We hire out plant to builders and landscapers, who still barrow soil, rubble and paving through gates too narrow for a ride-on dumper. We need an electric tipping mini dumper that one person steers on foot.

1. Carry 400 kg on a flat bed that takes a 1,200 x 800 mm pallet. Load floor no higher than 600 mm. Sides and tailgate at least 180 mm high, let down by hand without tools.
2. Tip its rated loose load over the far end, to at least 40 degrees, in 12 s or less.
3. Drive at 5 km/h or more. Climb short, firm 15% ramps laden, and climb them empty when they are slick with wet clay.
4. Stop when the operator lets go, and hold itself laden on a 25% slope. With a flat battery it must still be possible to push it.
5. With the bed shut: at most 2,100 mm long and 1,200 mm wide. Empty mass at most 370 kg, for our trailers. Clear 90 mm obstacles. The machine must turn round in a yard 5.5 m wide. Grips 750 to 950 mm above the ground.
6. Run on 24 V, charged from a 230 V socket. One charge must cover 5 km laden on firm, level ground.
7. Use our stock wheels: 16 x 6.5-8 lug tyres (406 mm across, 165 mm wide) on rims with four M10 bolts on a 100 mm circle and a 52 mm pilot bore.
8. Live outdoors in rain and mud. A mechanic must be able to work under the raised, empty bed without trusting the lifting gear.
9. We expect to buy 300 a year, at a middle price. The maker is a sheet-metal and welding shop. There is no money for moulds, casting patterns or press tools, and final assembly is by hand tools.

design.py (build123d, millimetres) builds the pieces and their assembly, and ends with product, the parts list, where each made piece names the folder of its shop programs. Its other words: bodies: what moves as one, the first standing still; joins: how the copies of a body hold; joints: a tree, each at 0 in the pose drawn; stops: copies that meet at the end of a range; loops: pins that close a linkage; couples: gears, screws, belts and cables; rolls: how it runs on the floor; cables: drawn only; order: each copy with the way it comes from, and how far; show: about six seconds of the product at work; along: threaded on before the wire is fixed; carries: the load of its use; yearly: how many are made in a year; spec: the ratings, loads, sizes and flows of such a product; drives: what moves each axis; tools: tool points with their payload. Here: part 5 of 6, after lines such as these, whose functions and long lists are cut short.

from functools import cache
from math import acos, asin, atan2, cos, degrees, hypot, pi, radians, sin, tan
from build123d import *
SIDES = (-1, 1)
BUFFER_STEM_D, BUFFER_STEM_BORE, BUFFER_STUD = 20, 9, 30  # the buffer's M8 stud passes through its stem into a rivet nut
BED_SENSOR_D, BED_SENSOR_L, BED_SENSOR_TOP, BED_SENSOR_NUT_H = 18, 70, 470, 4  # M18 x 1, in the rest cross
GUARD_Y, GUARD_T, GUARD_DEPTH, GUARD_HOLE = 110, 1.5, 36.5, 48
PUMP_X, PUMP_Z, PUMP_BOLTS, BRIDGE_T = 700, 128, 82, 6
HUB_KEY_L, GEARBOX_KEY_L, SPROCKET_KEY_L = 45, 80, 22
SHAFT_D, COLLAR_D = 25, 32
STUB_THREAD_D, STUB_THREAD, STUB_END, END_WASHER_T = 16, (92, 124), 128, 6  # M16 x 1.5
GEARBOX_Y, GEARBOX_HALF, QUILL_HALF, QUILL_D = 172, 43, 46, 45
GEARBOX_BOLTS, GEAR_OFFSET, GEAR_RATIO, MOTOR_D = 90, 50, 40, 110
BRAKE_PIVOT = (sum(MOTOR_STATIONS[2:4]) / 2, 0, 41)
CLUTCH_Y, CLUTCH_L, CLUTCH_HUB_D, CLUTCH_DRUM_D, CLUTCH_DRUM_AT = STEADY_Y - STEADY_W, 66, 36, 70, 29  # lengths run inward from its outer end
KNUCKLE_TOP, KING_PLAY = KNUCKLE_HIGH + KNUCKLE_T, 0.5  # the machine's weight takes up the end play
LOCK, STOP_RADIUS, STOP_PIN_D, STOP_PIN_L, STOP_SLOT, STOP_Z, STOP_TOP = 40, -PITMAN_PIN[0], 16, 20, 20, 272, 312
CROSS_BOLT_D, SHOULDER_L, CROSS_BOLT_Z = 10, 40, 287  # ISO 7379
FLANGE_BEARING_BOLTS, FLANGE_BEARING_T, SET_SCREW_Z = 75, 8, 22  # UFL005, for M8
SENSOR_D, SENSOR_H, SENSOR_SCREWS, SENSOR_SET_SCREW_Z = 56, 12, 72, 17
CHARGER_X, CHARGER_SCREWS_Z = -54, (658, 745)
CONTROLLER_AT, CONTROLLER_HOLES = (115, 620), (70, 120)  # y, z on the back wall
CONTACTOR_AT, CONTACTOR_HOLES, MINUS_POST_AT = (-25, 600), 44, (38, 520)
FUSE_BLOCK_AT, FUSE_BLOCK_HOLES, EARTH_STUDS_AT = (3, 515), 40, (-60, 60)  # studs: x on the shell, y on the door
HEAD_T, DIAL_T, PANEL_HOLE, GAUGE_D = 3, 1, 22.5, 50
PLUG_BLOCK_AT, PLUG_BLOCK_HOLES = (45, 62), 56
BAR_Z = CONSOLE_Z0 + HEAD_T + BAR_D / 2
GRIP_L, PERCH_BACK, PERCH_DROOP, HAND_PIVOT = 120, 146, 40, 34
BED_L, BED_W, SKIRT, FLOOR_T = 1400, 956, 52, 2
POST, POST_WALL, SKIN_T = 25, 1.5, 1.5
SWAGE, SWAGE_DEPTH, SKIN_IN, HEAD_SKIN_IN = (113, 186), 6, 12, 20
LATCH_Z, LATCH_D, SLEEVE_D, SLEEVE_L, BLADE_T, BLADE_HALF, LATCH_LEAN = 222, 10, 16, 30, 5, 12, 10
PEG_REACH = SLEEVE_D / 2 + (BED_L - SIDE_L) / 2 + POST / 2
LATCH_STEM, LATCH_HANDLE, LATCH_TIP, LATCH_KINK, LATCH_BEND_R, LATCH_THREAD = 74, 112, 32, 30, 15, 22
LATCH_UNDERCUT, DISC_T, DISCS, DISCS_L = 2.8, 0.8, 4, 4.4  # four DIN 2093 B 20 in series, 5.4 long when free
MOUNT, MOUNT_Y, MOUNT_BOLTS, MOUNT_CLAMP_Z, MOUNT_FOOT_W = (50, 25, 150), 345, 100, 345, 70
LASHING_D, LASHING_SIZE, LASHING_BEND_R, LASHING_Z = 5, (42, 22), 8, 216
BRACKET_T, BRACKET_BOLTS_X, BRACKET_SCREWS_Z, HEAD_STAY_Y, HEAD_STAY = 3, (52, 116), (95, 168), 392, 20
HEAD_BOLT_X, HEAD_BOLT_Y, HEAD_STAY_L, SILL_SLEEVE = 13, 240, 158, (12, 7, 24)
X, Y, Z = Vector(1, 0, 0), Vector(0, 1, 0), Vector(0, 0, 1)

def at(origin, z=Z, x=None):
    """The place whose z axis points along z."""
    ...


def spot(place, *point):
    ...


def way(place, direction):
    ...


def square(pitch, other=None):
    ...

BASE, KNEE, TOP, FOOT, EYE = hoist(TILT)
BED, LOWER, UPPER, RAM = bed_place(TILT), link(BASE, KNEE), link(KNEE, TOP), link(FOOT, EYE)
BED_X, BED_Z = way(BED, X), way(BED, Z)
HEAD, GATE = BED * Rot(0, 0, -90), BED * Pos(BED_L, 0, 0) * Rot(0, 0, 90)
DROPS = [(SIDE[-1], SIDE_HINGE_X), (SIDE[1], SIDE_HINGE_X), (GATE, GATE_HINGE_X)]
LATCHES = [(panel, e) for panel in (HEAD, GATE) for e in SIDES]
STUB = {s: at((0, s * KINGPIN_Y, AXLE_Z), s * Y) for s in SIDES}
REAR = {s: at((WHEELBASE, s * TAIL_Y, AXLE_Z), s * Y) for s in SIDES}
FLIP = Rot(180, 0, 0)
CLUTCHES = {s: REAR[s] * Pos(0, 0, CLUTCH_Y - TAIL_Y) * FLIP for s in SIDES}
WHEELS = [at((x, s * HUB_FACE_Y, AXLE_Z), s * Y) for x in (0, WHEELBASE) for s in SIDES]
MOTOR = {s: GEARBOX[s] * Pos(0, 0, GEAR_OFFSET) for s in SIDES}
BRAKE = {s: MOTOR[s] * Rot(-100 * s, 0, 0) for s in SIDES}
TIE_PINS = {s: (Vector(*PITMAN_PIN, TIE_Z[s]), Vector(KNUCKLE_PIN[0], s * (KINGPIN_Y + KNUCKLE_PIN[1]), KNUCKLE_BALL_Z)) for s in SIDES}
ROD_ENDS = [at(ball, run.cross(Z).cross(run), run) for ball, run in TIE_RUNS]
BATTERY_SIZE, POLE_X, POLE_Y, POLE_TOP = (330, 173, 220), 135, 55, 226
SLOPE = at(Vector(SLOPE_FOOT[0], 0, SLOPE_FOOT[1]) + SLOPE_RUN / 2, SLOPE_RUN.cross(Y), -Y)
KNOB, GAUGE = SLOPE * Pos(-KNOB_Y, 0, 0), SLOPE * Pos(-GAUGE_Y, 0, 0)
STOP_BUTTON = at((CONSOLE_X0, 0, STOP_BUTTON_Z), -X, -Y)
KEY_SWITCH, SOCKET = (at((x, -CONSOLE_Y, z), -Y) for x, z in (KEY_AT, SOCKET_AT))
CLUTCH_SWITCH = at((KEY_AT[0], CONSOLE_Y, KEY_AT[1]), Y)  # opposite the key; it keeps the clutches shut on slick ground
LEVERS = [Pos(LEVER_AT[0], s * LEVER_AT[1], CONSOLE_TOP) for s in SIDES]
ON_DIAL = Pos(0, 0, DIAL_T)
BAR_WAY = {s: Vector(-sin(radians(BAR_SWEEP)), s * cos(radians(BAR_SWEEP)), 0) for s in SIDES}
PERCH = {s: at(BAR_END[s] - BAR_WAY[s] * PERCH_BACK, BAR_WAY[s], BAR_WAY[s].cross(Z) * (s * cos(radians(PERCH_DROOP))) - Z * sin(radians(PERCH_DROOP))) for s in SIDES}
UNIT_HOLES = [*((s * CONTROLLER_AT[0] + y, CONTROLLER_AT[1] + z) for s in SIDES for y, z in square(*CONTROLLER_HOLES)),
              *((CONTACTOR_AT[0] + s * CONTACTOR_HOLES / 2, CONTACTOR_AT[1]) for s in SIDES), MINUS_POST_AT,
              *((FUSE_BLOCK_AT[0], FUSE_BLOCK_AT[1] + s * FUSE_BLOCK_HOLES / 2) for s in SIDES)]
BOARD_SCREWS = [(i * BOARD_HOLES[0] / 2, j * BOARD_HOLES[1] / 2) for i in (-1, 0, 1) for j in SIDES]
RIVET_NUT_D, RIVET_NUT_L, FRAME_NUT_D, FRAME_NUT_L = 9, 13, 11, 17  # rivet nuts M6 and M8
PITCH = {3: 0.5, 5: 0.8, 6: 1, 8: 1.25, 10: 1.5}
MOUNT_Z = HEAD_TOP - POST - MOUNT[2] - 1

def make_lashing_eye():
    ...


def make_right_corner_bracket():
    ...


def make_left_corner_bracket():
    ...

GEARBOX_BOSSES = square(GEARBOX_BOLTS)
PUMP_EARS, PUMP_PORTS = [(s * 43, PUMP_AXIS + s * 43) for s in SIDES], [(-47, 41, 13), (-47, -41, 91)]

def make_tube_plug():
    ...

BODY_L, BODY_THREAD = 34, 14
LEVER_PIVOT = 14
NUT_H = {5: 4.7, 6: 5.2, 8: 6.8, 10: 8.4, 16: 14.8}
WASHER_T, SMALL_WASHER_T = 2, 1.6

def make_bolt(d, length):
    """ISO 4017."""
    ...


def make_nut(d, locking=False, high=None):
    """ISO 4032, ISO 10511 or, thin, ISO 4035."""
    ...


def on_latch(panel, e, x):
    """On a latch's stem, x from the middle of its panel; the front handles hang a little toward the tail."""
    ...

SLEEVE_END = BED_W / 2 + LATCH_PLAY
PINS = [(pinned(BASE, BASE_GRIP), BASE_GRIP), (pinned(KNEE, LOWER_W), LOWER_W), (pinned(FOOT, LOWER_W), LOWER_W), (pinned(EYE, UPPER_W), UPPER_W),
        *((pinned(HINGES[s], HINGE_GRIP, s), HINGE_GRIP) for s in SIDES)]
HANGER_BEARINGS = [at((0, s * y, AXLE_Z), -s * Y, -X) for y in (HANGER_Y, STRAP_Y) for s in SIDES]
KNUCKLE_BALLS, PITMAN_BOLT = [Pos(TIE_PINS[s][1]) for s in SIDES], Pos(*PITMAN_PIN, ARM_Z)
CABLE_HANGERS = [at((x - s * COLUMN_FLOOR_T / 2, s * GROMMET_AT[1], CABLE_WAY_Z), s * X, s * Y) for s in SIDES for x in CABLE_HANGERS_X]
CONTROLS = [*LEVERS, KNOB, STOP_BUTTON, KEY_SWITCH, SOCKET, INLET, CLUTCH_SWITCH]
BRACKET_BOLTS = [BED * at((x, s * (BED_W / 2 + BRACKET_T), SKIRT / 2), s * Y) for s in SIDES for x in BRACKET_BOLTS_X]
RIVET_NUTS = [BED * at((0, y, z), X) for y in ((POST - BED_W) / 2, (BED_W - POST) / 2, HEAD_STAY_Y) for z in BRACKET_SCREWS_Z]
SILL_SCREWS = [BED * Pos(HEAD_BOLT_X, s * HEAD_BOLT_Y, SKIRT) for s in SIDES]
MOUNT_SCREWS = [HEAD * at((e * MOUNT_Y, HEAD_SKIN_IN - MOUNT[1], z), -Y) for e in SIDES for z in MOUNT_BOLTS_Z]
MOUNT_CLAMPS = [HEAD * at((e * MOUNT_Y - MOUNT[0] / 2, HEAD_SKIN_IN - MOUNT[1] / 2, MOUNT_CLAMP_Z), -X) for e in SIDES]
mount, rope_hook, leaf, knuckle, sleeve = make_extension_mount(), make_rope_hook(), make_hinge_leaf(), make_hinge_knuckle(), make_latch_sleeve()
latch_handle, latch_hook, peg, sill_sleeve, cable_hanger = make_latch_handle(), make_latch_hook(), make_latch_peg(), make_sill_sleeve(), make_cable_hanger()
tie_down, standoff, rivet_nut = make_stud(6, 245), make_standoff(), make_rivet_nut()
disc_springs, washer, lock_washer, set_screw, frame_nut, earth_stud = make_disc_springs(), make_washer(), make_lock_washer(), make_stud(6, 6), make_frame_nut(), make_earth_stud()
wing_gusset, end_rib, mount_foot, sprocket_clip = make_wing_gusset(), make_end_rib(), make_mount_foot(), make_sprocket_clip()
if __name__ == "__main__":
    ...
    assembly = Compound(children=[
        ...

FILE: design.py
        *[place * make_bolt(6, 12) for place in MOUNT_SCREWS],  # Mount screw
        *[place * make_nut(6) for place in MOUNT_CLAMPS],  # Mount nut
        *[place * Pos(0, 0, NUT_H[6]) * make_bolt(6, 20) for place in MOUNT_CLAMPS],  # Mount clamp screw
        *[HEAD * Pos(e * MOUNT_Y, HEAD_SKIN_IN, MOUNT_Z - BRACKET_T) * mount_foot for e in SIDES],  # Mount foot
        HEAD * Pos(HEAD_STAY / 2 - HEAD_STAY_Y, HEAD_STAY / 4 + 1, LASHING_Z) * make_lashing_eye(),  # Lashing eye-1
        HEAD * Pos(-HEAD_STAY_Y, HEAD_STAY / 2, SKIRT + POST + HEAD_STAY_L) * make_tube_plug(),  # Tube plug-1
        *[place * Pos(0, 0, POST_WALL) * sill_sleeve for place in SILL_SCREWS],  # Sill sleeve
        *[place * Pos(0, 0, POST_WALL + SILL_SLEEVE[2]) * make_bolt(6, 35) for place in SILL_SCREWS],  # Sill screw
        BED * Pos(0, -BED_W / 2, 0) * make_right_corner_bracket(),  # Right corner bracket-1
        BED * Pos(0, BED_W / 2, 0) * make_left_corner_bracket(),  # Left corner bracket-1
        *[place * make_bolt(8, 20) for place in BRACKET_BOLTS],  # Bracket bolt
        *[place * Pos(0, 0, -BRACKET_T - FLOOR_T) * FLIP * make_nut(8, True) for place in BRACKET_BOLTS],  # Bracket nut
        *[place * rivet_nut for place in RIVET_NUTS],  # Rivet nut
        *[place * FLIP * rivet_nut for place in MOUNT_SCREWS + SILL_SCREWS + MOUNT_CLAMPS],  # Rivet nut
        *[place * Pos(0, 0, -BRACKET_T) * FLIP * make_bolt(6, 16) for place in RIVET_NUTS],  # Bracket screw
        *[on_latch(panel, e, SLEEVE_END - SLEEVE_L) * sleeve for panel, e in LATCHES[:2]],  # Head sleeve
        *[on_latch(panel, e, SLEEVE_END - SLEEVE_L) * sleeve for panel, e in LATCHES[2:]],  # Gate sleeve
        *[on_latch(panel, e, SLEEVE_END - SLEEVE_L - LATCH_THREAD) * latch_handle for panel, e in LATCHES],  # Latch handle
        *[panel * at((e * (SLEEVE_END + BLADE_T / 2) - BLADE_T / 2, -SLEEVE_D / 2, LATCH_Z), X) * latch_hook for panel, e in LATCHES],  # Latch hook
        *[on_latch(panel, e, SLEEVE_END - SLEEVE_L) * FLIP * disc_springs for panel, e in LATCHES],  # Disc springs
        *[on_latch(panel, e, SLEEVE_END - SLEEVE_L - DISCS_L) * FLIP * washer for panel, e in LATCHES],  # Latch washer
        *[on_latch(panel, e, SLEEVE_END - SLEEVE_L - DISCS_L - WASHER_T) * FLIP * make_nut(10, True) for panel, e in LATCHES],  # Latch nut
    ])


# ---------------------------------------------------------------- the product

RED, GREY, YELLOW_ZINC, ZINC, BLACK = "#e2281c paint", "#4a5064 paint", "brass", "zinc steel", "black plastic"
S235, S355, DC01, C45, CRMO, TURNING = "mild steel S235", "structural steel S355", "steel DC01", "steel C45", "alloy steel 42CrMo4", "free-cutting steel 11SMnPb30"
ALUMINIUM, ACRYLIC, HDPE = "aluminium 5052-H32", "acrylic", "HDPE"


def made(material, finish, *names, folder=None):
    return {name: {"folder": folder or name.lower().replace(" ", "_"), "material": material, "finish": finish} for name in names}


def standard(sold_as, *names, finish=YELLOW_ZINC):
    return {name: {"bought": sold_as, "finish": finish, "material": "steel"} for name in names}


def part(sold_as, finish, material, grams, **more):
    return {"bought": sold_as, "finish": finish, "material": material, "grams": grams, **more}


def thread(male, d, a, b, pitch=None):
    return {"male": male, "d": d, "pitch": pitch or PITCH[d], "from": list(a), "to": list(b)}


def back_threads(points):
    return [thread(False, 5, (x, y, 0), (x, y, 10)) for x, y in points]


GEAR_MOTOR = "helical-hypoid gearbox 40:1, 30 hollow shaft, with 24 V 600 W brushed motor with thermistor and 24 V 6 N m spring brake with latching release and its monitoring switch 24 V 1 A"
CLUTCH = "spring-applied multi-disc clutch 60 N m, released by a 24 V 20 W coil, with sprocket 08B-1, 14 teeth, 25 keyed bore"
WHEEL, JOINT = "wheel 16 x 6.5-8, tubeless lug tyre on a steel rim", "six-ball constant-velocity wheel joint 60, 600 N m, to 45 deg, splines 20 x 18 x 1, stub M16 x 1.5, with boot"
CYLINDER = "hydraulic cylinder 40/25, double acting, 200 bar, with counterbalance valves on both sides"
POWER_PACK = "hydraulic power pack 24 V 800 W, 2 L/min, double acting, 160 bar up and 70 bar down, with start solenoid and 4/2 valve"
ROD_END, UFL, STEADY_BEARING = "rod end M10 male, 10 bore", "sealed flange bearing UFL005, for M8", "sealed ball bearing 16006-2RS, 30 x 55 x 9"
SELECTOR, ANGLE_SENSOR = "lever switch 22 mm, three detented positions, 24 V 3 A", "through-shaft Hall angle sensor 5 V 0.05 W, 25 bore"
JOYSTICK, POT, E_STOP = "joystick switch 22 mm, sprung to centre, 24 V 3 A", "potentiometer 22 mm 5k with knob", "emergency stop 22 mm, latching, normally closed, 24 V 6 A"
KEY_LOCK, GRIP_SWITCH = "key switch 22 mm, 24 V 6 A", "handlebar lever with switch 24 V 5 A, clamp for 22 tube"
TURN_SWITCH = "turn switch 22 mm, two detented positions, 24 V 3 A"
BEARING, REAR_BEARING = "sealed double-row angular contact wheel bearing DAC305424, 30 x 54 x 24", "sealed double-row ball bearing 4206-2RS, 30 x 62 x 20"
PANEL_THREAD = [thread(True, 22, (0, 0, 0), (0, 0, -BODY_THREAD), 1)]

PIECES = {
    **made(S235, GREY, "Inner rail", "Nose cross", "Outer rail", "Outrigger", "Tail rail", "Tail cross", "Middle cross", "Rest cross", "Drive tie", "Nose box", "Stop plate", "Gusset",
           "Hoist hanger", "Hoist stay", "Hinge lug", "Hinge boss", "Battery tray", "Tray wall", "Battery cover", "Battery clamp", "Pump bridge",
           "Head tray", "Head plate", "Head sill", "Head post", "Head stay", "Extension mount", "Cable hanger", "Jack lug", "Torque lug", "Steady lug", "Prop", "Prop lug", "Wing gusset", "Mount foot", "Lashing eye"),
    **made(S355, GREY, "Axle seat", "Drive plate", "Handlebar", "Left corner bracket"), **made(S355, "steel", "Steering shaft"),
    **made(DC01, GREY, "Console hood", "Right cheek", "Left cheek", "Console back", "Head skin", "Chain guard", "Guard cover", "Front cover"), **made(HDPE, BLACK, "Wear rail"),
    **made(S355, YELLOW_ZINC, "Axle beam", "Axle cheek", "Axle ear", "Shaft hanger", "Strap lug", "Bearing strap", "Right corner bracket"),
    **made(S235, YELLOW_ZINC, "Pitman arm", "Pitman boss", "Stop pin"),
    **made(S235, ZINC, "Guard spacer", "Sill sleeve", "Rear inner spacer", "Sprocket spacer", "Head spacer", "Tie spacer", "Buffer stem"), **made(S235, "steel", "Rear outer spacer"),
    **made(S355, ZINC, "Knuckle plate", "Knuckle ear", "Knuckle arm", "Bearing housing", "Rear housing", "Steady arm", "Axle washer", "Latch handle", "Latch hook"),
    **made(TURNING, "black paint", "Tie rod"),
    **made(CRMO, ZINC, "Half shaft", "Rear axle"),  # bar bought quenched and tempered
    **made(C45, ZINC, "Hub", "Rear hub", "Base pin", "Knee pin", "Eye pin", "Top pin"), **made(C45, YELLOW_ZINC, "Hinge pin", "Kingpin"),
    **made(DC01, RED, "Column shell", "Column lid", "Column door", "Side skin", "Gate skin", "Upright", "End rib"),
    **made(S235, RED, "Lower arm plate", "Lower arm web", "Base boss", "Upper arm", "Arm boss", "Bed floor", "Front joist", "Rear joist", "Bed runner", "Cross joist",
           "Outer joist", "Top pin rib", "Bed lug", "Panel lug", "Hinge knuckle", "Side rail", "Panel post", "Latch peg", "Prop cup", "Upstand"),
    **made(S355, RED, "Column floor", "Hinge leaf"),
    **made(S235, RED, "Gate rail", folder="end_rail"), **made(S235, GREY, "Head rail", folder="end_rail"),
    **made(S355, RED, "Side hook", folder="rope_hook"), **made(S355, GREY, "Head hook", folder="rope_hook"),
    **made(S235, RED, "Gate sleeve", folder="latch_sleeve"), **made(S235, GREY, "Head sleeve", folder="latch_sleeve"),
    **made(ALUMINIUM, "#858a92 paint", "Fascia"), **made(ACRYLIC, "white plastic", "Key dial", "Stop collar", "Tipping plate"),
    **made("FR4", "green plastic", "Control board"),

    "Tyre": part(WHEEL, "#2b2b2d rubber", "rubber NR", 4200), "Rim": part(WHEEL, "#c9ced8 paint", "steel", 2600), "Valve": part(WHEEL, "black rubber", "rubber EPDM", 10),
    "Gearbox case": part(GEAR_MOTOR, "aluminium", "aluminium", 2320, threads=[thread(False, 8, (x, s * GEARBOX_HALF, z), (x, s * (GEARBOX_HALF - 16), z)) for x, z in GEARBOX_BOSSES for s in SIDES]),
    "Gear wheel": part(GEAR_MOTOR, "steel", "steel", 1500), "Gear pinion": part(GEAR_MOTOR, "steel", "steel", 180),  # the helical stage counts with the case
    "Torque arm": part("torque arm for the gearbox, 150 centres, with rubber bush for M10", ZINC, "steel", 650),
    "Clutch hub": part(CLUTCH, "steel", "steel", 480), "Clutch drum": part(CLUTCH, "blackened steel", "steel", 320), "Clutch coil": part(CLUTCH, ZINC, "steel", 1400),
    "Motor stator": part(GEAR_MOTOR, "black paint", "steel", 2600), "Motor rotor": part(GEAR_MOTOR, "copper", "steel", 2400), "Motor end bell": part(GEAR_MOTOR, "aluminium", "aluminium", 450),
    "Brake magnet": part(GEAR_MOTOR, ZINC, "steel", 750), "Brake disc": part(GEAR_MOTOR, "steel", "steel", 120), "Brake cover": part(GEAR_MOTOR, BLACK, "PA6", 90), "Brake lever": part(GEAR_MOTOR, "red plastic", "steel", 40),
    "Release switch": part(GEAR_MOTOR, BLACK, "PBT-GF30", 5),
    "Joint bell": part(JOINT, "steel", "steel", 640, threads=[thread(True, STUB_THREAD_D, (0, 0, STUB_THREAD[0]), (0, 0, STUB_THREAD[1]), 1.5)]),
    "Joint cage": part(JOINT, "steel", "steel", 70), "Joint race": part(JOINT, "steel", "steel", 70),
    "Bearing outer ring": part(BEARING, "steel", "bearing steel 100Cr6", 130), "Bearing inner ring": part(BEARING, "steel", "bearing steel 100Cr6", 80),
    "Bore clip": part("circlip DIN 472 54 x 2", "blackened steel", "spring steel", 8, flexible=True), "Sprocket clip": part("circlip DIN 471 25 x 1.2", "blackened steel", "spring steel", 2, flexible=True),
    "Steady outer ring": part(STEADY_BEARING, "steel", "bearing steel 100Cr6", 55), "Steady inner ring": part(STEADY_BEARING, "steel", "bearing steel 100Cr6", 30),
    "Rear bearing outer ring": part(REAR_BEARING, "steel", "bearing steel 100Cr6", 170), "Rear bearing inner ring": part(REAR_BEARING, "steel", "bearing steel 100Cr6", 95),
    "Carriage bolt": part("carriage bolt DIN 603 M10 x 35", YELLOW_ZINC, "steel", 36, threads=[thread(True, 10, (0, 0, -9), (0, 0, -35))]),
    **{name: part("shoulder screw ISO 7379 10 x 40, M8", "blackened steel", "steel", 38, threads=[thread(True, 8, (0, 0, -SHOULDER_L), (0, 0, -SHOULDER_L - 13))]) for name in ("Cross bolt", "Prop bolt")},
    "Hex spacer": part("hexagon spacer M8 x 35, threaded through", ZINC, "steel", 26, threads=[thread(False, 8, (0, 0, 0), (0, 0, GUARD_DEPTH - GUARD_T))]),
    "Sprocket": part("sprocket 08B-1, 14 teeth, 25 keyed bore", "blackened steel", "steel", 260), "Chain": part("roller chain 08B-1, 192 links", "blackened steel", "steel", 1690),
    **{name: part(f"parallel key DIN 6885 A 8x7x{long}", "steel", "steel", round(0.42 * long))
       for name, long in (("Clutch key", HUB_KEY_L), ("Rear key", HUB_KEY_L), ("Gearbox key", GEARBOX_KEY_L), ("Sprocket key", SPROCKET_KEY_L))},
    "Rod end": part(ROD_END, ZINC, "steel", 50, threads=[thread(True, 10, (18, 0, 0), (48, 0, 0))]), "Rod end ball": part(ROD_END, "chrome", "steel", 15),
    **{name: part(UFL, ZINC, "zinc", 130) for name in ("Flange bearing", "Hanger bearing")},
    **{name: part(UFL, "steel", "steel", 100, threads=[thread(False, 6, (SHAFT_D / 2, 0, SET_SCREW_Z), (18, 0, SET_SCREW_Z))]) for name in ("Bearing insert", "Hanger insert")},
    "Kingpin bush": part("flanged bronze bush 20 x 25 x 12, flange 32", "bronze", "sintered bronze", 21), "Pivot bush": part("flanged bronze bush 20 x 25 x 12", "bronze", "sintered bronze", 20),
    "Circlip": part("circlip DIN 471 20 x 1.2", ZINC, "spring steel", 2, flexible=True), "R-clip": part("R-clip 4 for a 20 pin", ZINC, "spring steel", 16, flexible=True),
    "Disc springs": part("four disc springs DIN 2093 B 20 x 10.2 x 0.8 in series, 5.4 free", ZINC, "spring steel", 6, flexible=True),
    "End washer": part("hardened washer DIN 6340 17 x 40 x 6", YELLOW_ZINC, "steel", 48), "Stay washer": part("large washer ISO 7094 10", ZINC, "steel", 19),
    "Lock washer": part("wedge lock washer pair M10", "steel", "steel", 2),
    "Ram barrel": part(CYLINDER, "black paint", "steel", 3700), "Ram rod": part(CYLINDER, "chrome", "steel", 1800),
    "Pump block": part(POWER_PACK, "aluminium", "aluminium", 2600, threads=[thread(False, 10, (0, s * PUMP_BOLTS / 2, 0), (0, s * PUMP_BOLTS / 2, 18)) for s in SIDES]
                       + [thread(False, 6, (s * 35, y, z), (s * 21, y, z)) for s in SIDES for y, z in PUMP_EARS]),
    "Pump motor": part(POWER_PACK, "black paint", "steel", 3400), "Oil tank": part(POWER_PACK, BLACK, "HDPE", 1700),
    "Buffer": part("rubber buffer 30 x 20, 55 Shore A, on a steel plate with M8 x 30 stud", "black rubber", "rubber NR", 36, threads=[thread(True, 8, (0, 0, 0), (0, 0, -BUFFER_STUD))]),
    "Tube plug": part("ribbed plug for 20 x 20 tube", BLACK, "LDPE", 2),
    "Pin knob": part("knob 30 with M8 stud", "red plastic", "PA6", 25, threads=[thread(True, 8, (0, 0, 0), (0, 0, -13))]),

    "Battery": part("sealed lead-acid battery 12 V 100 Ah", BLACK, "ABS", 30000, threads=[thread(False, 8, (s * POLE_X, POLE_Y, POLE_TOP), (s * POLE_X, POLE_Y, POLE_TOP - 14)) for s in SIDES]),
    "Main fuse": part("battery terminal fuse 150 A 58 V", "red plastic", "PBT-GF30", 60, threads=[thread(True, 8, (0, 0, 0), (0, 0, -12))]),
    "Motor controller": part("brushed motor controller 24 V 70 A with brake output, interlock input and motor thermistor input", "aluminium", "aluminium", 450, threads=back_threads(square(*CONTROLLER_HOLES))),
    "Contactor": part("contactor 24 V 150 A, 8 W coil", BLACK, "PBT-GF30", 400, threads=back_threads([(s * CONTACTOR_HOLES / 2, 0) for s in SIDES])),
    "Minus post": part("insulated terminal post 200 A", BLACK, "PBT-GF30", 60, threads=back_threads([(0, 0)])),
    "Fuse block": part("blade fuse block 32 V, two ways, with fuses 5 A and 20 A", BLACK, "PBT-GF30", 50, threads=back_threads([(0, s * FUSE_BLOCK_HOLES / 2) for s in SIDES])),
    "Cable clamp": part("push-in cable clamp for an 11 cable, ribbed peg for a 6.5 hole", BLACK, "PA6", 3),
    "Cable tie": part("cable tie 4.8 x 300", BLACK, "PA6", 2, flexible=True),
    "Charger": part("sealed charger 230 V to 24 V 12 A, double insulated, fused, with drive inhibit", "aluminium", "aluminium", 1300, threads=back_threads([(0, (z - sum(CHARGER_SCREWS_Z) / 2)) for z in CHARGER_SCREWS_Z])),
    "Plug block": part("keyed plug block, 14 ways, 24 V 5 A", "white plastic", "PA6", 50, threads=back_threads([(0, s * PLUG_BLOCK_HOLES / 2) for s in SIDES])),
    "Grommet": part("open grommet for a 50 hole", "black rubber", "rubber EPDM", 6), "Harness grommet": part("open grommet for a 16 hole", "black rubber", "rubber EPDM", 2),
    "Edge trim": part("edge trim for 2 sheet, 205 long", "black rubber", "rubber EPDM", 6),
    "Sensor case": part(ANGLE_SENSOR, BLACK, "PBT-GF30", 35, threads=back_threads([(0, s * SENSOR_SCREWS / 2) for s in SIDES])),
    "Sensor ring": part(ANGLE_SENSOR, "aluminium", "aluminium", 30, threads=[thread(False, 6, (-SHAFT_D / 2, 0, SENSOR_SET_SCREW_Z), (-18, 0, SENSOR_SET_SCREW_Z))]),
    "Bed sensor": part("inductive proximity switch M18 x 1, 20 range, PNP, 24 V 0.3 W", "chrome", "brass", 70, threads=[thread(True, BED_SENSOR_D, (0, 0, -10), (0, 0, -BED_SENSOR_L), 1)]),
    "Bed sensor nut": part("sensor nut M18 x 1", "chrome", "brass", 8, threads=[thread(False, BED_SENSOR_D, (0, 0, 0), (0, 0, BED_SENSOR_NUT_H), 1)]),
    "Mains inlet": part("mains inlet 230 V 10 A with flap", "#d5d8dc plastic", "PA6", 40, threads=PANEL_THREAD),
    "Selector base": part(SELECTOR, BLACK, "PA6", 40, threads=PANEL_THREAD), "Selector": part(SELECTOR, BLACK, "PA6", 20),
    "Lever base": part(JOYSTICK, BLACK, "PA6", 40, threads=PANEL_THREAD), "Lever": part(JOYSTICK, BLACK, "PA6", 20),
    "Speed pot": part(POT, BLACK, "PA6", 25, threads=PANEL_THREAD), "Speed knob": part(POT, BLACK, "ABS", 20),
    "Stop switch": part(E_STOP, "chrome", "zinc", 30, threads=PANEL_THREAD), "Stop button": part(E_STOP, "#e8384a plastic", "PA6", 15),
    "Key switch": part(KEY_LOCK, "chrome", "zinc", 50, threads=PANEL_THREAD), "Ignition key": part(KEY_LOCK, BLACK, "PA6", 25),
    "Clutch switch": part(TURN_SWITCH, BLACK, "PA6", 30, threads=PANEL_THREAD), "Clutch knob": part(TURN_SWITCH, BLACK, "PA6", 10),
    "Socket": part("accessory socket 24 V 1 A with cap", BLACK, "PA6", 25, threads=PANEL_THREAD),
    "Gauge": part("round battery gauge 24 V 0.5 W", "#3c414c plastic", "ABS", 60, threads=[thread(True, GAUGE_D, (0, 0, 0), (0, 0, -BODY_THREAD), 1.5)]),
    "Gauge ring": part("ring nut M50 x 1.5", BLACK, "PA6", 6, threads=[thread(False, GAUGE_D, (0, 0, 0), (0, 0, 6), 1.5)]),
    "Panel nut": part("ring nut M22 x 1", BLACK, "PA6", 3, threads=[thread(False, 22, (0, 0, 0), (0, 0, 6), 1)]),
    "Grip": part("winged handlebar grip for 22 tube", "#333335 rubber", "TPE", 80),
    "Lever perch": part(GRIP_SWITCH, BLACK, "PA6-GF30", 60), "Hand lever": part(GRIP_SWITCH, BLACK, "aluminium", 50),
    "Rivet nut": part("flush rivet nut M6", ZINC, "steel", 4, threads=[thread(False, 6, (0, 0, 0), (0, 0, RIVET_NUT_L))]),
    "Frame nut": part("flush rivet nut M8", ZINC, "steel", 6, threads=[thread(False, 8, (0, 0, 0), (0, 0, FRAME_NUT_L))]),

    # Bolts are class 8.8, beam bolts 10.9. Each that goes into a tapped hole or a rivet nut takes threadlocker
    **standard("ISO4017 M6x12", "Cover screw"), **standard("ISO4017 M6x16", "Bracket screw"), **standard("ISO4017 M6x12", "Mount screw", finish=GREY),
    **standard("ISO4017 M6x20", "Mount clamp screw", finish=GREY), **standard("ISO4032 M6", "Mount nut", finish=GREY),
    **standard("ISO4017 M6x35", "Sill screw", "Rail bolt"), **standard("ISO4017 M8x12", "Pole bolt", "Guard end bolt", "Guard screw"), **standard("ISO4017 M8x16", "Gearbox screw", "Ear screw"),
    **standard("ISO4017 M8x20", "Column bolt", "Bracket bolt", "Lower bearing bolt", "Hanger bolt"), **standard("ISO4017 M8x40", "Guard bolt"),
    **standard("ISO4017 M8x40", "Jack screw", finish=ZINC), **standard("ISO4032 M8", "Jack nut", finish=ZINC),
    **standard("ISO4017 M10x20", "Pump bolt", "Strap bolt"), **standard("ISO4017 M10x25", "Steady bolt"), **standard("ISO4017 M10x30", "Wheel bolt", "End bolt"), **standard("ISO4017 M10x45", "Beam bolt", "Tie bolt"),
    **standard("ISO4017 M10x40", "Torque bolt"), **standard("ISO4017 M10x80", "Long tie bolt"), **standard("ISO4017 M10x130", "Stay bolt", finish=ZINC),
    **standard("ISO4762 M8x140", "Hinge screw", finish="blackened steel"), **standard("ISO4032 M8", "Hinge nut", finish=RED), **standard("ISO7380 M8x25", "Upper bearing screw"),
    **standard("ISO7380 M5x10", "Unit screw", "Charger screw", "Plug block screw", "Sensor screw"), **standard("ISO7045 M3x6", "Board screw"), **standard("ROD M6x245", "Tie-down rod"),
    **standard("ISO7040 M5", "Earth nut"), **standard("ISO7040 M6", "Clamp nut", "Tray nut", "Rail nut"), **standard("ISO7040 M8", "Cross nut", "Bracket nut", "Prop nut", "Upper bearing nut"),
    **standard("ISO7040 M10", "Wheel nut", "Tie lock nut", "Beam nut", "Housing nut", "Torque nut"), **standard("ISO10511 M16x1.5", "Shaft nut"),
    **standard("ISO7040 M10", "Stay nut", "Latch nut", finish=ZINC), **standard("ISO4035 M10", "Jam nut", "Tie spacer nut"),
    **standard("ISO4026 M6x6", "Set screw", "Hanger set screw", "Sensor set screw", finish="blackened steel"), **standard("ISO4762 M6x16", "Flange screw", "Kingpin screw"),
    **standard("CLINCH M6", "Clinch nut"), **standard("STANDOFF M3x12", "Standoff"), **standard("STUD M5x12", "Earth stud", finish=RED),
    **standard("ISO7089 M10", "Latch washer", "Beam washer", "Steady washer", finish=ZINC), **standard("ISO7089 M8", "Bearing washer", finish=ZINC), **standard("ISO2338 6x16", "Dowel", finish="steel"),
}

PAYLOAD = 400
PAYLOAD_N = round(9.81 * PAYLOAD)
HAND = ("right", "left")
JOINS = []


def of(name, *numbers):
    """Copies by number, from 1."""
    return [f"{name}-{n}" for n in numbers]


def share(name, k, each):
    """The kth run, from 0, of so many copies."""
    return of(name, *range(k * each + 1, (k + 1) * each + 1))


def nth(k, *names):
    """The kth copy, from 0, of each of these pieces."""
    return [f"{name}-{k + 1}" for name in names]


def put(copies, direction=None, travel=150, weld=(), **joined):
    """A step of assembly; it notes what the copies are welded or otherwise joined to. direction may be a list of moves, from the place outward."""
    copies = [copies] if isinstance(copies, str) else list(copies)
    for how, others in {"weld": weld, **joined}.items():
        JOINS.extend([copy, other, how] for copy in copies for other in ([others] if isinstance(others, str) else others))
    if isinstance(direction, list):
        return {"put": copies, "path": [list(move) for move in direction]}
    return {"put": copies} if direction is None else {"put": copies, "from": list(direction), "travel": travel}


def group(name, steps, direction, travel=300):
    """Built aside, then put in."""
    return [{"group": name, "steps": steps}, put("@" + name, direction, travel)]


def within(steps):
    return [copy for step in steps for copy in (within(step["steps"]) if "group" in step else step["put"]) if copy[0] != "@"]


def frame_steps():
    """MIG welded in a jig, as are all the weldments; each is coated before bushes and nuts go in."""
    rails = of("Inner rail", 1, 2)
    steps = [put(rails[0]), put("Nose cross-1", -X, weld=rails[0]), put(rails[1], Y, weld="Nose cross-1"), put("Tail cross-1", X, weld=rails),
             put(["Rest cross-1", "Middle cross-1"], Z, weld=rails), put("Nose box-1", -Z, weld=["Nose cross-1", *rails]),
             put("Axle seat-1", -Z, weld="Nose box-1"), put("Stop plate-1", -Z, weld="Nose box-1"), put(of("Hoist hanger", 1, 2), -Z, weld="Rest cross-1"),
             put(of("Hinge lug", 1, 2), X, weld="Tail cross-1"), *(put(f"Hinge boss-{n}", Z, weld=f"Hinge lug-{n}") for n in (1, 2))]
    for k, s in enumerate(SIDES):
        rail, outer, tail, gusset, plate, tray, wall = nth(k, "Inner rail", "Outer rail", "Tail rail", "Gusset", "Drive plate", "Battery tray", "Tray wall")
        riggers = share("Outrigger", k, 2)
        steps += [put(riggers, s * Y, weld=rail), put(outer, s * Y, weld=riggers), put(tail, Z, weld=[riggers[1], "Tail cross-1"]), put(gusset, -Z, weld=rail),
                  put(plate, -Z, weld=tail), put(tray, -Z, 330, weld=[rail, outer]), put(wall, -Z, 250, weld=tray), put(share("Cable hanger", k, 2), Z, weld=rail),
                  put(f"Jack lug-{k + 1}", -X, 60, weld=plate), put(f"Torque lug-{k + 1}", -Z, 300, weld=rail), put(f"Wing gusset-{k + 1}", Z, weld=[rail, riggers[0]])]
    steps += [put("Pump bridge-1", -Z, weld=of("Tray wall", 1, 2)), put("Drive tie-1", X, weld=of("Drive plate", 1, 2)), put(of("Prop lug", 1, 2), Z, weld="Outrigger-2"),
              put(of("Steady lug", 1, 2), X, weld="Drive tie-1"),
              put(of("Frame nut", 5, 6), Z, crimp="Rest cross-1"), put("Prop-1", Z), put("Prop bolt-1", [Y * 55, Z * 100]), put("Prop nut-1", [Y * -13.5, Z * 100])]
    for k, s in enumerate(SIDES):
        steps += [put(nut, [X * (-e * 20), Y * (s * 60)], press=f"Battery tray-{k + 1}") for e, nut in zip(SIDES, share("Clinch nut", k, 2))]
        steps += [put(bush, [Y * (e * 20), X * 80], press=f"Hinge boss-{k + 1}") for e, bush in zip(SIDES, share("Pivot bush", 3 + k, 2))]
        steps += [put(f"Hoist stay-{k + 1}", -Z, 200), put(f"Stay washer-{k + 1}", s * Y, 250), put(f"Stay bolt-{k + 1}", s * Y, 300), put(f"Stay nut-{k + 1}", [Y * (-s * 25), Z * -200])]
        steps += [put(share("Frame nut", k, 2), Z, crimp=f"Inner rail-{k + 1}"), put(f"Cable clamp-{k + 1}", [Y * (-s * 15), Z * 80], press=f"Inner rail-{k + 1}")]
    steps += [put(f"Grommet-{n + 2}", [way(place, Z) * -10, Y * (-place.position.Y / 4), Z * 120], snap=f"Cable hanger-{n}") for n, place in enumerate(CABLE_HANGERS, 1)]
    return steps + [put(of("Buffer stem", 1, 2), Z), put(of("Buffer", 1, 2), Z), *group("bed sensor", [put("Bed sensor-1"), put("Bed sensor nut-1", Z)], Z, 100), put("Bed sensor nut-2", [Z * -25, X * -60])]


HUB_COPIES = [*of("Hub", 1, 2), *of("Rear hub", 1, 2)]


def end_copies(k):
    """Rear hubs and clutches, two of each."""
    return nth(k, "Axle washer", "Lock washer", "End bolt")


def end_steps(k, direction):
    return [put(copy, direction) for copy in end_copies(k)]


def hub_steps(w, s):
    return group(f"hub {w + 1}", [put(HUB_COPIES[w]), put(share("Wheel bolt", w, 4), -s * Y)], s * Y)


GEAR_MOTOR_PARTS = ("Gearbox case", "Gear wheel", "Gear pinion", "Motor stator", "Motor rotor", "Motor end bell", "Brake magnet", "Brake disc", "Brake cover", "Brake lever", "Release switch")


def rear_steps(k, s):
    inward = lambda mm: [Y * (-s * mm), Z * -250]
    rings, steady = list(zip(share("Rear bearing outer ring", k, 2), share("Rear bearing inner ring", k, 2))), nth(k, "Steady outer ring", "Steady inner ring")
    JOINS.extend([ring, seat, "press"] for pair in rings for ring, seat in zip(pair, nth(k, "Rear housing", "Rear axle")))
    JOINS.append([steady[0], f"Steady arm-{k + 1}", "press"])
    axle = [put(f"Rear housing-{k + 1}"), put(rings[0], -s * Y), put(nth(k, "Rear outer spacer", "Rear inner spacer"), -s * Y), put(rings[1], -s * Y), put(f"Rear axle-{k + 1}", -s * Y)]
    return [put(share("Carriage bolt", k, 4), inward(50)), *group(f"{HAND[k]} rear axle", axle, s * Y, 450), put(share("Housing nut", k, 4), s * Y),
            *group(f"{HAND[k]} jack screw", [put(f"Jack screw-{k + 1}"), put(f"Jack nut-{k + 1}", X)], -X, 60), put(f"Gearbox key-{k + 1}", [X * 12, Z * -250]), put(f"Rear key-{k + 1}", [X * 5, Y * (s * 80)]),
            put(nth(k, *GEAR_MOTOR_PARTS), [Y * (-s * GEARBOX_Y), Z * 55, X * 450]), put(f"Torque arm-{k + 1}", [Y * (-s * 92), Z * -350]), put(share("Gearbox screw", k, 4), inward(100)),
            put(f"Torque bolt-{k + 1}", [Y * (-s * 50), X * 200]), put(f"Torque nut-{k + 1}", [Y * (s * 20), X * 200]), put(f"Sprocket spacer-{k + 1}", inward(90)),
            *group(f"{HAND[k]} steady", [put(f"Steady arm-{k + 1}"), put(steady, s * Y, 50)], [Y * (-s * 90), Z * 45, X * 300]),
            *(put(share(name, k, 2), [Y * (-s * 30), X * 150]) for name in ("Steady washer", "Steady bolt")), put(f"Clutch key-{k + 1}", [X * 12, Z * -250]),
            *hub_steps(2 + k, s), *end_steps(k, s * Y)]


def knuckle_steps(k, s):
    """Bored and reamed in one jig after welding. The nut draws hub, bearing and joint together."""
    plate, housing, hub, outer, inner = nth(k, "Knuckle plate", "Bearing housing", "Hub", "Bearing outer ring", "Bearing inner ring")
    ears = list(zip(share("Knuckle ear", k, 2), share("Kingpin bush", k, 2), (-Z, Z)))
    JOINS.extend([[outer, housing, "press"], [inner, hub, "press"]])
    return [put(plate), put(housing, s * Y, weld=plate), put(f"Knuckle arm-{k + 1}", -X, weld=plate), *(put(ear, out, weld=plate) for ear, _, out in ears),
            *(put(bush, out, press=ear) for ear, bush, out in ears), put([outer, inner], -s * Y), put(f"Bore clip-{k + 1}", -s * Y, snap=housing), *hub_steps(k, s),
            put(nth(k, "Joint bell", "Joint cage", "Joint race"), -s * Y, 200), put(f"End washer-{k + 1}", s * Y), put(f"Shaft nut-{k + 1}", s * Y)]


def hanger_bearing_steps(n, direction):
    return [put(nth(n, "Hanger bearing", "Hanger insert"), direction), put(share("Bearing washer", 2 + n, 2), direction), put(share("Hanger bolt", n, 2), direction)]


def front_axle_steps():
    beam = "Axle beam-1"
    steps = [put(beam), put([*of("Shaft hanger", 1, 2), *of("Strap lug", 1, 2)], -Z, weld=beam)]
    for k, s in enumerate(SIDES):
        cheeks = share("Axle cheek", k, 2)
        steps += [put(cheeks, -Z, 250, weld=[beam, f"Shaft hanger-{k + 1}"]), put(share("Axle ear", k, 2), s * Y, weld=cheeks)]
    for k, s in enumerate(SIDES):
        steps += [*hanger_bearing_steps(k, [Y * (-s * 30), X * 150]), put(f"Half shaft-{k + 1}", s * Y, 300), *group(f"{HAND[k]} knuckle", knuckle_steps(k, s), s * Y)]
        steps += [put(copies, e * Z, 100) for n, e in enumerate(SIDES, 2 * k) for copies in (nth(n, "Kingpin"), share("Kingpin screw", n, 3))]
        steps += [put(f"Hanger set screw-{k + 1}", -X), put(f"Sprocket key-{k + 1}", [Z * 12, X * 100])]
    return steps


def guard_steps(k, s):
    """The guard goes in under the nose with its rails on."""
    guard = [put(f"Chain guard-{k + 1}"), put(share("Wear rail", k, 2), -s * Y), put(share("Rail bolt", k, 6), s * Y), put(share("Rail nut", k, 6), -s * Y),
             put(share("Hex spacer", k + 2, 2), -s * Y), put(share("Guard end bolt", k, 2), s * Y)]
    return [*group(f"{HAND[k]} guard", guard, [Z * -4, Y * (-s * 90), X * -1400]), put(share("Guard spacer", k, 2), -Z, 250), put(share("Guard bolt", k, 2), s * Y, 250),
            put(share("Hex spacer", k, 2), [Y * (-s * 45), Z * -200])]


def chain_steps(k, s):
    """For a new chain only the guard's two covers come off."""
    inward = lambda mm: Y * (-s * mm)
    strap = [put(f"Bearing strap-{k + 1}"), *hanger_bearing_steps(2 + k, -s * Y)]
    return [put(nth(k, "Clutch hub", "Clutch drum", "Clutch coil"), [inward(70), Z * -200]), *end_steps(2 + k, [inward(35), Z * -200]),
            put(f"Sprocket-{k + 1}", [inward(92), Z * -200]), put(f"Sprocket clip-{k + 1}", [inward(70), Z * -200], snap=f"Half shaft-{k + 1}"),
            *group(f"{HAND[k]} strap", strap, [inward(42), Z * -250]), put(share("Strap bolt", k, 2), [inward(24), X * 100]), put(f"Hanger set screw-{k + 3}", -X),
            {"put": [f"Chain-{k + 1}"], "in_place": "opened"}, put(f"Guard cover-{k + 1}", [X * -125, inward(50), Z * 130, X * 900]), put(f"Front cover-{k + 1}", -Z, 200),
            put([*share("Guard screw", k, 2), f"Guard screw-{k + 5}", f"Ear screw-{k + 1}"], [inward(20), Z * 300])]


def tie_rod_steps(k):
    """A rod goes up onto the pitman arm's bolt, and then swings back over its knuckle arm."""
    along, rod = way(ROD_ENDS[2 * k], X), f"Tie rod-{k + 1}"
    ends = [group(f"rod end {n}", [put([f"Rod end-{n}", f"Rod end ball-{n}"]), put(f"Jam nut-{n}", along * -e)], along * e) for n, e in zip((2 * k + 1, 2 * k + 2), SIDES)]
    aside, hung = group(f"{HAND[k]} tie rod", [put(rod), *ends[0], *ends[1]], -Z)
    return [put(f"Tie spacer-{k + 1}", -X), aside, hung | {"turn": {"at": list(PITMAN_BOLT.position), "axis": list(Z * SIDES[k]), "angle": 15}}, put(f"Tie bolt-{k + 1}", Z)]


def column_steps():
    shell = "Column shell-1"
    return [put(shell), put("Column floor-1", -Z, weld=shell), put("Column lid-1", Z, weld=shell), put("Upstand-1", Z, weld="Column lid-1"), put("Edge trim-1", Z, 30, snap="Column lid-1"),
            put(["Sensor case-1", "Sensor ring-1"], [Z * 10, X * -250]), put(of("Sensor screw", 1, 2), -Z), put(share("Standoff", 0, len(BOARD_SCREWS)), X, press=shell), put(of("Grommet", 1, 2), -Z, snap="Column floor-1"),
            put([*of("Motor controller", 1, 2), "Contactor-1", "Minus post-1", "Fuse block-1", "Control board-1"], -X, 300), put(share("Unit screw", 0, len(UNIT_HOLES)), X), put(share("Board screw", 0, len(BOARD_SCREWS)), -X, 300),
            put(nth(1, "Flange bearing", "Bearing insert"), [Z * -40, X * -250]), put(of("Upper bearing screw", 1, 2), Z),
            put(of("Bearing washer", 3, 4), [Z * -40, X * -250]), put(of("Upper bearing nut", 1, 2), [Z * -40, X * -250]),
            put("Charger-1", -X, 250), put(of("Charger screw", 1, 2), -Y), put("Earth stud-1", Y, press=shell), put("Earth nut-1", [Y * -20, X * -120])]


def head_steps():
    tray, plate, bar = "Head tray-1", "Head plate-1", "Handlebar-1"
    steps = [put(tray), put(plate, Z, weld=tray), put("Steering shaft-1", -Z, weld=plate), put(bar, Z, weld=[tray, plate]),
             put(of("Clinch nut", 13, 14), [X * 15, Z * 80], press=tray), put(of("Clinch nut", 15, 16), [X * -15, Z * 80], press=tray),
             put("Harness grommet-1", Z, 30, snap=tray), put("Plug block-1", Z), put(of("Plug block screw", 1, 2), -Z)]
    for k, s in enumerate(SIDES):
        JOINS.append([f"Lever perch-{k + 1}", bar, "clamp"])
        steps += [put(nth(k, "Lever perch", "Hand lever"), BAR_WAY[s], 250), put(f"Grip-{k + 1}", BAR_WAY[s], 200, press=bar)]
    return steps


def console_steps():
    hood, slope = "Console hood-1", way(SLOPE, Z)
    steps = [put(hood), put("Right cheek-1", -Y, weld=hood), put("Left cheek-1", Y, weld=hood), put("Fascia-1", slope), put("Key dial-1", -Y), put("Stop collar-1", -X), put("Tipping plate-1", Z),
             put("Gauge-1", slope), put("Gauge ring-1", [slope * -36, X * 200]),
             put(["Clutch switch-1", "Clutch knob-1"], Y), put("Panel nut-8", [Y * -36, X * 200])]
    controls = [nth(0, "Selector base", "Selector"), nth(0, "Lever base", "Lever"), nth(0, "Speed pot", "Speed knob"), nth(0, "Stop switch", "Stop button"), nth(0, "Key switch", "Ignition key"), ["Socket-1"]]
    for n, (copies, place) in enumerate(zip(controls, CONTROLS), 1):
        steps += [put(copies, way(place, Z)), put(f"Panel nut-{n}", [way(place, Z) * -36, X * 200 if n > 2 else Z * -200])]
    return steps


def pin_steps(copy, n, travel=200):
    along = way(PINS[n][0], Z)
    seat = ("Hoist hanger-1", "Lower arm plate-1", "Lower arm plate-1", "Upper arm-1", "Bed lug-1", "Bed lug-4")[n]
    return [put(copy, -along, travel, press=seat), put(f"Circlip-{n + 1}", along, 30, snap=copy)]


def hoist_steps():
    plates, between, arm = of("Lower arm plate", 1, 2), "Lower arm web-1", "Upper arm-1"
    open_side = way(UPPER, Z)
    upper = [put(arm), put(of("Arm boss", 1, 2), open_side, weld=arm), put(of("Pivot bush", 3, 5), -Y, press=arm), put(of("Pivot bush", 4, 6), Y, press=arm)]
    return [put(plates[0]), put(between, Y, weld=plates[0]), put(plates[1], Y, weld=between), put("Base boss-1", Y, weld=plates),
            put("Pivot bush-1", -Y, press="Base boss-1"), put("Pivot bush-2", Y, press="Base boss-1"), put(["Ram barrel-1", "Ram rod-1"], way(RAM, X), 400), *pin_steps("Knee pin-2", 2),
            *group("upper arm", upper, -open_side), *pin_steps("Knee pin-1", 1), *pin_steps("Eye pin-1", 3)]


def panel_steps(panel, rails, posts, skin):
    """A mitred frame round a sheet, welded flat on the table."""
    along = way(panel, X)
    return [put(rails[0]), put(posts[0], -along, weld=rails[0]), put(posts[1], along, weld=rails[0]), put(rails[1], BED_Z, weld=posts), put(skin, way(panel, Y), weld=[*rails, *posts])]


def drop_steps(k):
    """Sides 0 and 1, tailgate 2."""
    panel, posts = DROPS[k][0], share("Panel post", k, 2)
    out = -way(panel, Y)
    rails, skin, uprights = (share("Side rail", k, 2), f"Side skin-{k + 1}", share("Upright", k, 3)) if k < 2 else (of("Gate rail", 1, 2), "Gate skin-1", of("Upright", 7, 8))
    steps = [*panel_steps(panel, rails, posts, skin), put(uprights, out, weld=skin), put(share("Hinge leaf", k, 2), out, weld=rails[0])]
    steps += [put(knuckle, out, weld=leaf) for knuckle, leaf in zip(share("Hinge knuckle", k, 2), share("Hinge leaf", k, 2))]
    steps += [put(copy, out, weld=post) for copy, post in zip(share("Latch peg", k, 2) if k < 2 else of("Gate sleeve", 1, 2), posts)]
    return steps + ([put(share("Side hook", k, 2), out, weld=rails[1]), put(f"End rib-{k + 1}", out, weld=skin)] if k < 2 else [])


def headboard_steps():
    posts, mounts = of("Head post", 1, 2), of("Extension mount", 1, 2)
    return [*panel_steps(HEAD, ["Head sill-1", "Head rail-1"], posts, "Head skin-1"), put("Head stay-1", -BED_X, weld=["Head sill-1", "Head skin-1"]), put(of("Head hook", 1, 2), -BED_X, weld="Head rail-1"),
            *(put(sleeve, -BED_X, weld=post) for sleeve, post in zip(of("Head sleeve", 1, 2), posts)),
            put(mounts, -BED_X, weld="Head skin-1"), *(put(f"Mount foot-{n}", -BED_X, weld=mount) for n, mount in enumerate(mounts, 1)), put("Lashing eye-1", -BED_X, weld="Head stay-1"),
            *(put(share("Rivet nut", k, 2), -BED_X, crimp=copy) for k, copy in enumerate((posts[1], posts[0], "Head stay-1", *mounts))),
            *(put(f"Rivet nut-{n}", [Y * 16, BED_X * -60], crimp=mount) for n, mount in enumerate(mounts, 13)),
            *(step for k in range(2) for step in group(f"clamp screw {k + 1}", [put(nth(k, "Mount clamp screw")), put(nth(k, "Mount nut"), -Y)], [Y * 20, BED_X * -60])),
            put(share("Mount screw", 0, 4), -BED_X), put("Tube plug-1", [BED_Z * 15, BED_X * -60], press="Head stay-1")]


def bed_steps():
    floor, runners, ends = "Bed floor-1", of("Bed runner", 1, 2), ["Front joist-1", "Rear joist-1"]
    steps = [put(floor), put(ends, -BED_Z, weld=floor), put(runners, -BED_Z, weld=[floor, *ends]), put(of("Cross joist", 1, 2), -BED_Z, weld=[floor, *runners]),
             put(of("Top pin rib", 1, 2), -BED_Z, weld=[floor, ends[0], "Cross joist-1"])]
    for k, runner in enumerate(runners):
        steps += [put(share("Outer joist", k, 3), -BED_Z, weld=[floor, runner]), put(share("Bed lug", k, 2), -BED_Z, weld=runner)]
    steps += [put("Prop cup-1", -BED_Z, weld=["Outer joist-2", runners[0]]), put("Dowel-1", [Y * 30, BED_Z * -100], press="Top pin rib-2")]
    steps += [put(share("Panel lug", k, 2), -way(panel, Y), weld=floor) for k, (panel, _) in enumerate(DROPS)]
    steps += [put(of("Rivet nut", 11, 12), BED_Z, crimp=floor), *group("headboard", headboard_steps(), BED_Z), *(put(of(name, 1, 2), [BED_Z * 45, BED_X * -60]) for name in ("Sill sleeve", "Sill screw"))]
    return steps + [put("Right corner bracket-1", -Y - BED_X), put("Left corner bracket-1", Y - BED_X), put(share("Bracket screw", 0, 6), -BED_X)]


def hanging_steps(k):
    """Each hinge screw runs through its knuckle into the lug, and a nut locks it there."""
    along, out = way(DROPS[k][0], X), -way(DROPS[k][0], Y)
    steps = group(f"panel {k + 1}", DROP_STEPS[k], out)
    for n, e in enumerate(SIDES, 2 * k + 1):
        steps += [put(f"Hinge screw-{n}", [along * (-e * 145), out * 40]), put(f"Hinge nut-{n}", [along * (e * 15), out * 40])]
    return steps


def latch_steps(n):
    panel, e = LATCHES[n]
    out, (handle, hook, *rest) = way(panel, X) * e, nth(n, "Latch handle", "Latch hook", "Disc springs", "Latch washer", "Latch nut")
    return [*group(f"latch {n + 1}", [put(handle), put(hook, -out, weld=handle)], out), *(put(copy, [out * -25, way(panel, Y) * -60]) for copy in rest)]


def battery_steps(k, s):
    return [put(f"Battery-{k + 1}", s * Y, 300), put(f"Battery clamp-{k + 1}", s * Y), put(share("Tie-down rod", k, 2), -Z, 300), put(share("Tray nut", k, 2), -Z),
            put(share("Clamp nut", k, 2), [Z * 15, Y * (s * 150)]), put([["Main fuse-1", "Pole bolt-1"], of("Pole bolt", 2, 3)][k], Z), put(f"Battery cover-{k + 1}", s * Y),
            *(put(screw, [X * (e * 20), Y * (s * 60)]) for e, screw in zip(SIDES, share("Cover screw", k, 2)))]


HEAD_STEPS, CONSOLE_STEPS, BED_STEPS, DROP_STEPS = head_steps(), console_steps(), bed_steps(), [drop_steps(k) for k in range(3)]
BRACKET_STEPS = [step for k, s in enumerate(SIDES) for step in (put(share("Bracket bolt", k, 2), s * Y), put(share("Bracket nut", k, 2), [Y * (-s * 30), BED_Z * -100]))]
PITMAN_STEPS = [put("Pitman arm-1"), put(["Pitman boss-1", "Stop pin-1"], Z, weld="Pitman arm-1"), put("Long tie bolt-1", Z), put("Tie spacer nut-1", -Z)]
BACK_STEPS = [put("Console back-1"), *(put(share("Clinch nut", 4 + k, 2), [Y * (-s * 20), X * -80], press="Console back-1") for k, s in enumerate(SIDES))]
DOOR_STEPS = [put("Column door-1"), *(put(share("Clinch nut", 2 + k, 2), [Y * (-s * 20), X * 80], press="Column door-1") for k, s in enumerate(SIDES)), put("Mains inlet-1", -X), put("Panel nut-7", X),
              put("Earth stud-2", -X, press="Column door-1"), put("Earth nut-2", X)]
ORDER = [
    *frame_steps(), *rear_steps(0, -1), *rear_steps(1, 1),
    *group("front axle", front_axle_steps(), -Z), put(share("Beam bolt", 0, 4), [Z * -50, X * 120]),
    put(share("Beam washer", 0, 4), Z), put(share("Beam nut", 0, 4), Z), *guard_steps(0, -1), *guard_steps(1, 1), *chain_steps(0, -1), *chain_steps(1, 1),
    *group("power pack", [put(nth(0, "Pump block", "Pump motor", "Oil tank")), put(of("Flange screw", 1, 2), -X, 200), put(of("Flange screw", 3, 4), X, 300)], Z, 400), put(of("Pump bolt", 1, 2), -Z),
    *group("hoist", hoist_steps(), [X * 70, Z * 500]), *pin_steps("Base pin-1", 0, 450),
    put(nth(0, "Flange bearing", "Bearing insert"), Z), put(of("Bearing washer", 1, 2), Z), put(of("Lower bearing bolt", 1, 2), Z),
    *group("column", column_steps(), Z), put(share("Column bolt", 0, 4), [Z * 25, X * -250]),
    put("Head spacer-1", Z), *group("steering head", HEAD_STEPS, Z, 700), put("Set screw-1", X, 120), put(["Set screw-2", "Sensor set screw-1"], -X),
    *group("pitman arm", PITMAN_STEPS, -Z), put("Cross bolt-1", [X * 90, Z * -250]), put("Cross nut-1", [X * -15, Y * 34, X * 110, Z * -250]),
    *tie_rod_steps(0), *tie_rod_steps(1), put(of("Tie lock nut", 1, 2, 3), -Z),
    *group("console back", BACK_STEPS, X, 100), put(of("Cover screw", 15, 16), X), *group("console", CONSOLE_STEPS, Z), put(of("Cover screw", 13, 14), -X),
    *group("door", DOOR_STEPS, -X, 100), put(of("Cover screw", 5, 6, 9, 10), -Y), put(of("Cover screw", 7, 8, 11, 12), Y),
    *battery_steps(0, -1), *battery_steps(1, 1), *(put(f"Cable tie-{n}", tie=f"Inner rail-{n}") | {"in_place": "tied"} for n in (1, 2)),
    *group("bed", BED_STEPS, BED_Z), *pin_steps("Hinge pin-1", 4, 300), *pin_steps("Hinge pin-2", 5, 300),
    *group("top pin", [put("Top pin-1"), put("Pin knob-1", Y)], [Y * 110, BED_Z * -100]), put("R-clip-1", BED_X, 150, snap="Top pin-1"),
    *(step for k in range(3) for step in hanging_steps(k)), *BRACKET_STEPS,
    *(step for n in range(4) for step in latch_steps(n)),
    *(step for w, s in enumerate(SIDES * 2) for step in (put(nth(w, "Tyre", "Rim", "Valve"), s * Y, 250), put(share("Wheel nut", w, 4), s * Y))),
]


def wheel_copies(w):
    return [*nth(w, "Tyre", "Rim", "Valve"), HUB_COPIES[w], *share("Wheel bolt", w, 4), *share("Wheel nut", w, 4)]


def hinge(name, on, at_, axis, **more):
    return {"name": name, "type": "hinge", "on": on, "moves": name, "at": list(at_), "axis": list(axis), **more}


def control(name, on, place, axis, fixed, moving, limits):
    """A bought switch, whose springs and detents are inside it."""
    BODIES[name] = [moving]
    return hinge(name, on, place.position, way(place, axis), range=limits, holds_by=[fixed, moving])


LATCH_NAMES = ("left front latch", "right front latch", "right rear latch", "left rear latch")
PANEL_NAMES = ("right side", "left side", "tailgate")
LATCH_PEGS = (4, 1, 2, 3)
LATCH_OPEN, LATCH_TURN = 180, 360 - degrees(asin((BLADE_HALF + LATCH_D / 2) / PEG_REACH))
FREED_BY = ((1, 2), (0, 3), (2, 3))  # the latches that each panel waits for

BODIES = {"frame": ["Inner rail-1"]}
JOINTS = [hinge("handlebar", "frame", (0, 0, BAR_Z), Z, range=[-LOCK, LOCK])]
LOOPS = [{"between": ["upper arm", "bed"], "at": list(TOP), "axis": list(Y)}, {"between": ["ram", "upper arm"], "at": list(EYE), "axis": list(Y)}]
COUPLES, DRIVES = [], []
for k, (s, hand) in enumerate(zip(SIDES, HAND)):
    rear, front, inboard, drum, rotor_, knuckle_, cage_, rod = (f"{hand} {what}" for what in ("rear wheel", "front wheel", "half shaft", "clutch drum", "rotor", "knuckle", "joint cage", "tie rod"))
    centre = STUB[s].position
    BODIES |= {rear: [*wheel_copies(2 + k), *share("Rear bearing inner ring", k, 2), *end_copies(k), *end_copies(2 + k),
                      *nth(k, "Rear axle", "Rear inner spacer", "Rear key", "Gearbox key", "Clutch key", "Gear wheel", "Sprocket spacer", "Steady inner ring", "Clutch hub")],
               rotor_: nth(k, "Motor rotor", "Gear pinion", "Brake disc"), drum: [f"Clutch drum-{k + 1}"], cage_: [f"Joint cage-{k + 1}"],
               inboard: [*nth(k, "Half shaft", "Joint race", "Sprocket", "Sprocket key", "Sprocket clip", "Hanger insert", "Hanger set screw"), *nth(2 + k, "Hanger insert", "Hanger set screw")],
               front: [*wheel_copies(k), *nth(k, "Bearing inner ring", "Joint bell", "End washer", "Shaft nut")],
               knuckle_: [*nth(k, "Knuckle plate", "Knuckle arm", "Bearing housing", "Bearing outer ring", "Bore clip", "Tie spacer", "Tie bolt", "Tie lock nut"),
                          *share("Knuckle ear", k, 2), *share("Kingpin bush", k, 2), f"Rod end ball-{2 * k + 2}"],
               rod: [f"Tie rod-{k + 1}", *share("Rod end", k, 2), *share("Jam nut", k, 2)]}
    JOINTS += [hinge(rear, "frame", REAR[s].position, Y), hinge(rotor_, "frame", MOTOR[s].position, X), hinge(drum, "frame", spot(CLUTCHES[s], 0, 0, CLUTCH_DRUM_AT), Y),
               hinge(knuckle_, "frame", centre + Z * KNUCKLE_TOP, Z), hinge(front, knuckle_, WHEELS[k].position, Y), hinge(inboard, "frame", HANGER_BEARINGS[k].position, Y),
               hinge(cage_, inboard, centre, X), hinge(rod, "handlebar", TIE_PINS[s][0], Z)]
    LOOPS += [{"between": [rod, knuckle_], "at": list(TIE_PINS[s][1]), "axis": list(Z)}, {"between": [cage_, front], "at": list(centre), "axis": list(Z)}]
    # The chain keeps half shaft and clutch drum in step. The clutch ties the drum to the rear axle at rest and straight on; it is opened for a driven turn.
    COUPLES += [{"follows": rotor_, "drive": rear, "ratio": GEAR_RATIO, "between": nth(k, "Gear pinion", "Gear wheel"), "unit": True},
                {"follows": drum, "drive": inboard, "between": nth(k, "Clutch drum", "Sprocket"), "belt": f"Chain-{k + 1}"}]
    # 600 W at 2930 rpm is 1.96 N m, and the gearing passes nine tenths of it; the controller's 70 A give the peak.
    DRIVES.append({"joint": rear, "by": nth(k, "Motor stator", "Motor rotor"), "rated": 70, "peak": 155, "speed": 440, "brake": True})
    JOINTS += [control(f"{hand} grip lever", "handlebar", PERCH[s] * Pos(HAND_PIVOT, 0, 0), -Y, *nth(k, "Lever perch", "Hand lever"), [0, 20]),
               control(f"{hand} brake release", "frame", BRAKE[s] * Pos(BRAKE_PIVOT), -Y, *nth(k, "Brake magnet", "Brake lever"), [0, 20])]
JOINTS += [control("drive lever", "handlebar", LEVERS[0] * Pos(0, 0, LEVER_PIVOT), Y, "Selector base-1", "Selector-1", [-20, 20]),
           control("tipping lever", "handlebar", LEVERS[1] * ON_DIAL * Pos(0, 0, LEVER_PIVOT), Y, "Lever base-1", "Lever-1", [-20, 20])]
JOINTS += [control("speed knob", "handlebar", KNOB, Z, "Speed pot-1", "Speed knob-1", [-135, 135]), control("key", "handlebar", KEY_SWITCH, Z, "Key switch-1", "Ignition key-1", [-45, 45]),
           control("clutch knob", "handlebar", CLUTCH_SWITCH, Z, "Clutch switch-1", "Clutch knob-1", [0, 90]),
           control("stop button", "handlebar", STOP_BUTTON, -Z, "Stop switch-1", "Stop button-1", [0, 4]) | {"type": "slide"}]
MOVING_CONTROLS = [copies[0] for name, copies in BODIES.items() if name.endswith(("lever", "knob", "key", "button"))]
BODIES["handlebar"] = [copy for copy in within(HEAD_STEPS + CONSOLE_STEPS + PITMAN_STEPS + BACK_STEPS) if copy not in MOVING_CONTROLS] + [
    *of("Cover screw", *range(9, 17)), *of("Bearing insert", 1, 2), *of("Set screw", 1, 2), "Head spacer-1", "Sensor ring-1", "Sensor set screw-1",
    "Cross bolt-1", "Cross nut-1", "Tie lock nut-3", *of("Rod end ball", 1, 3)]
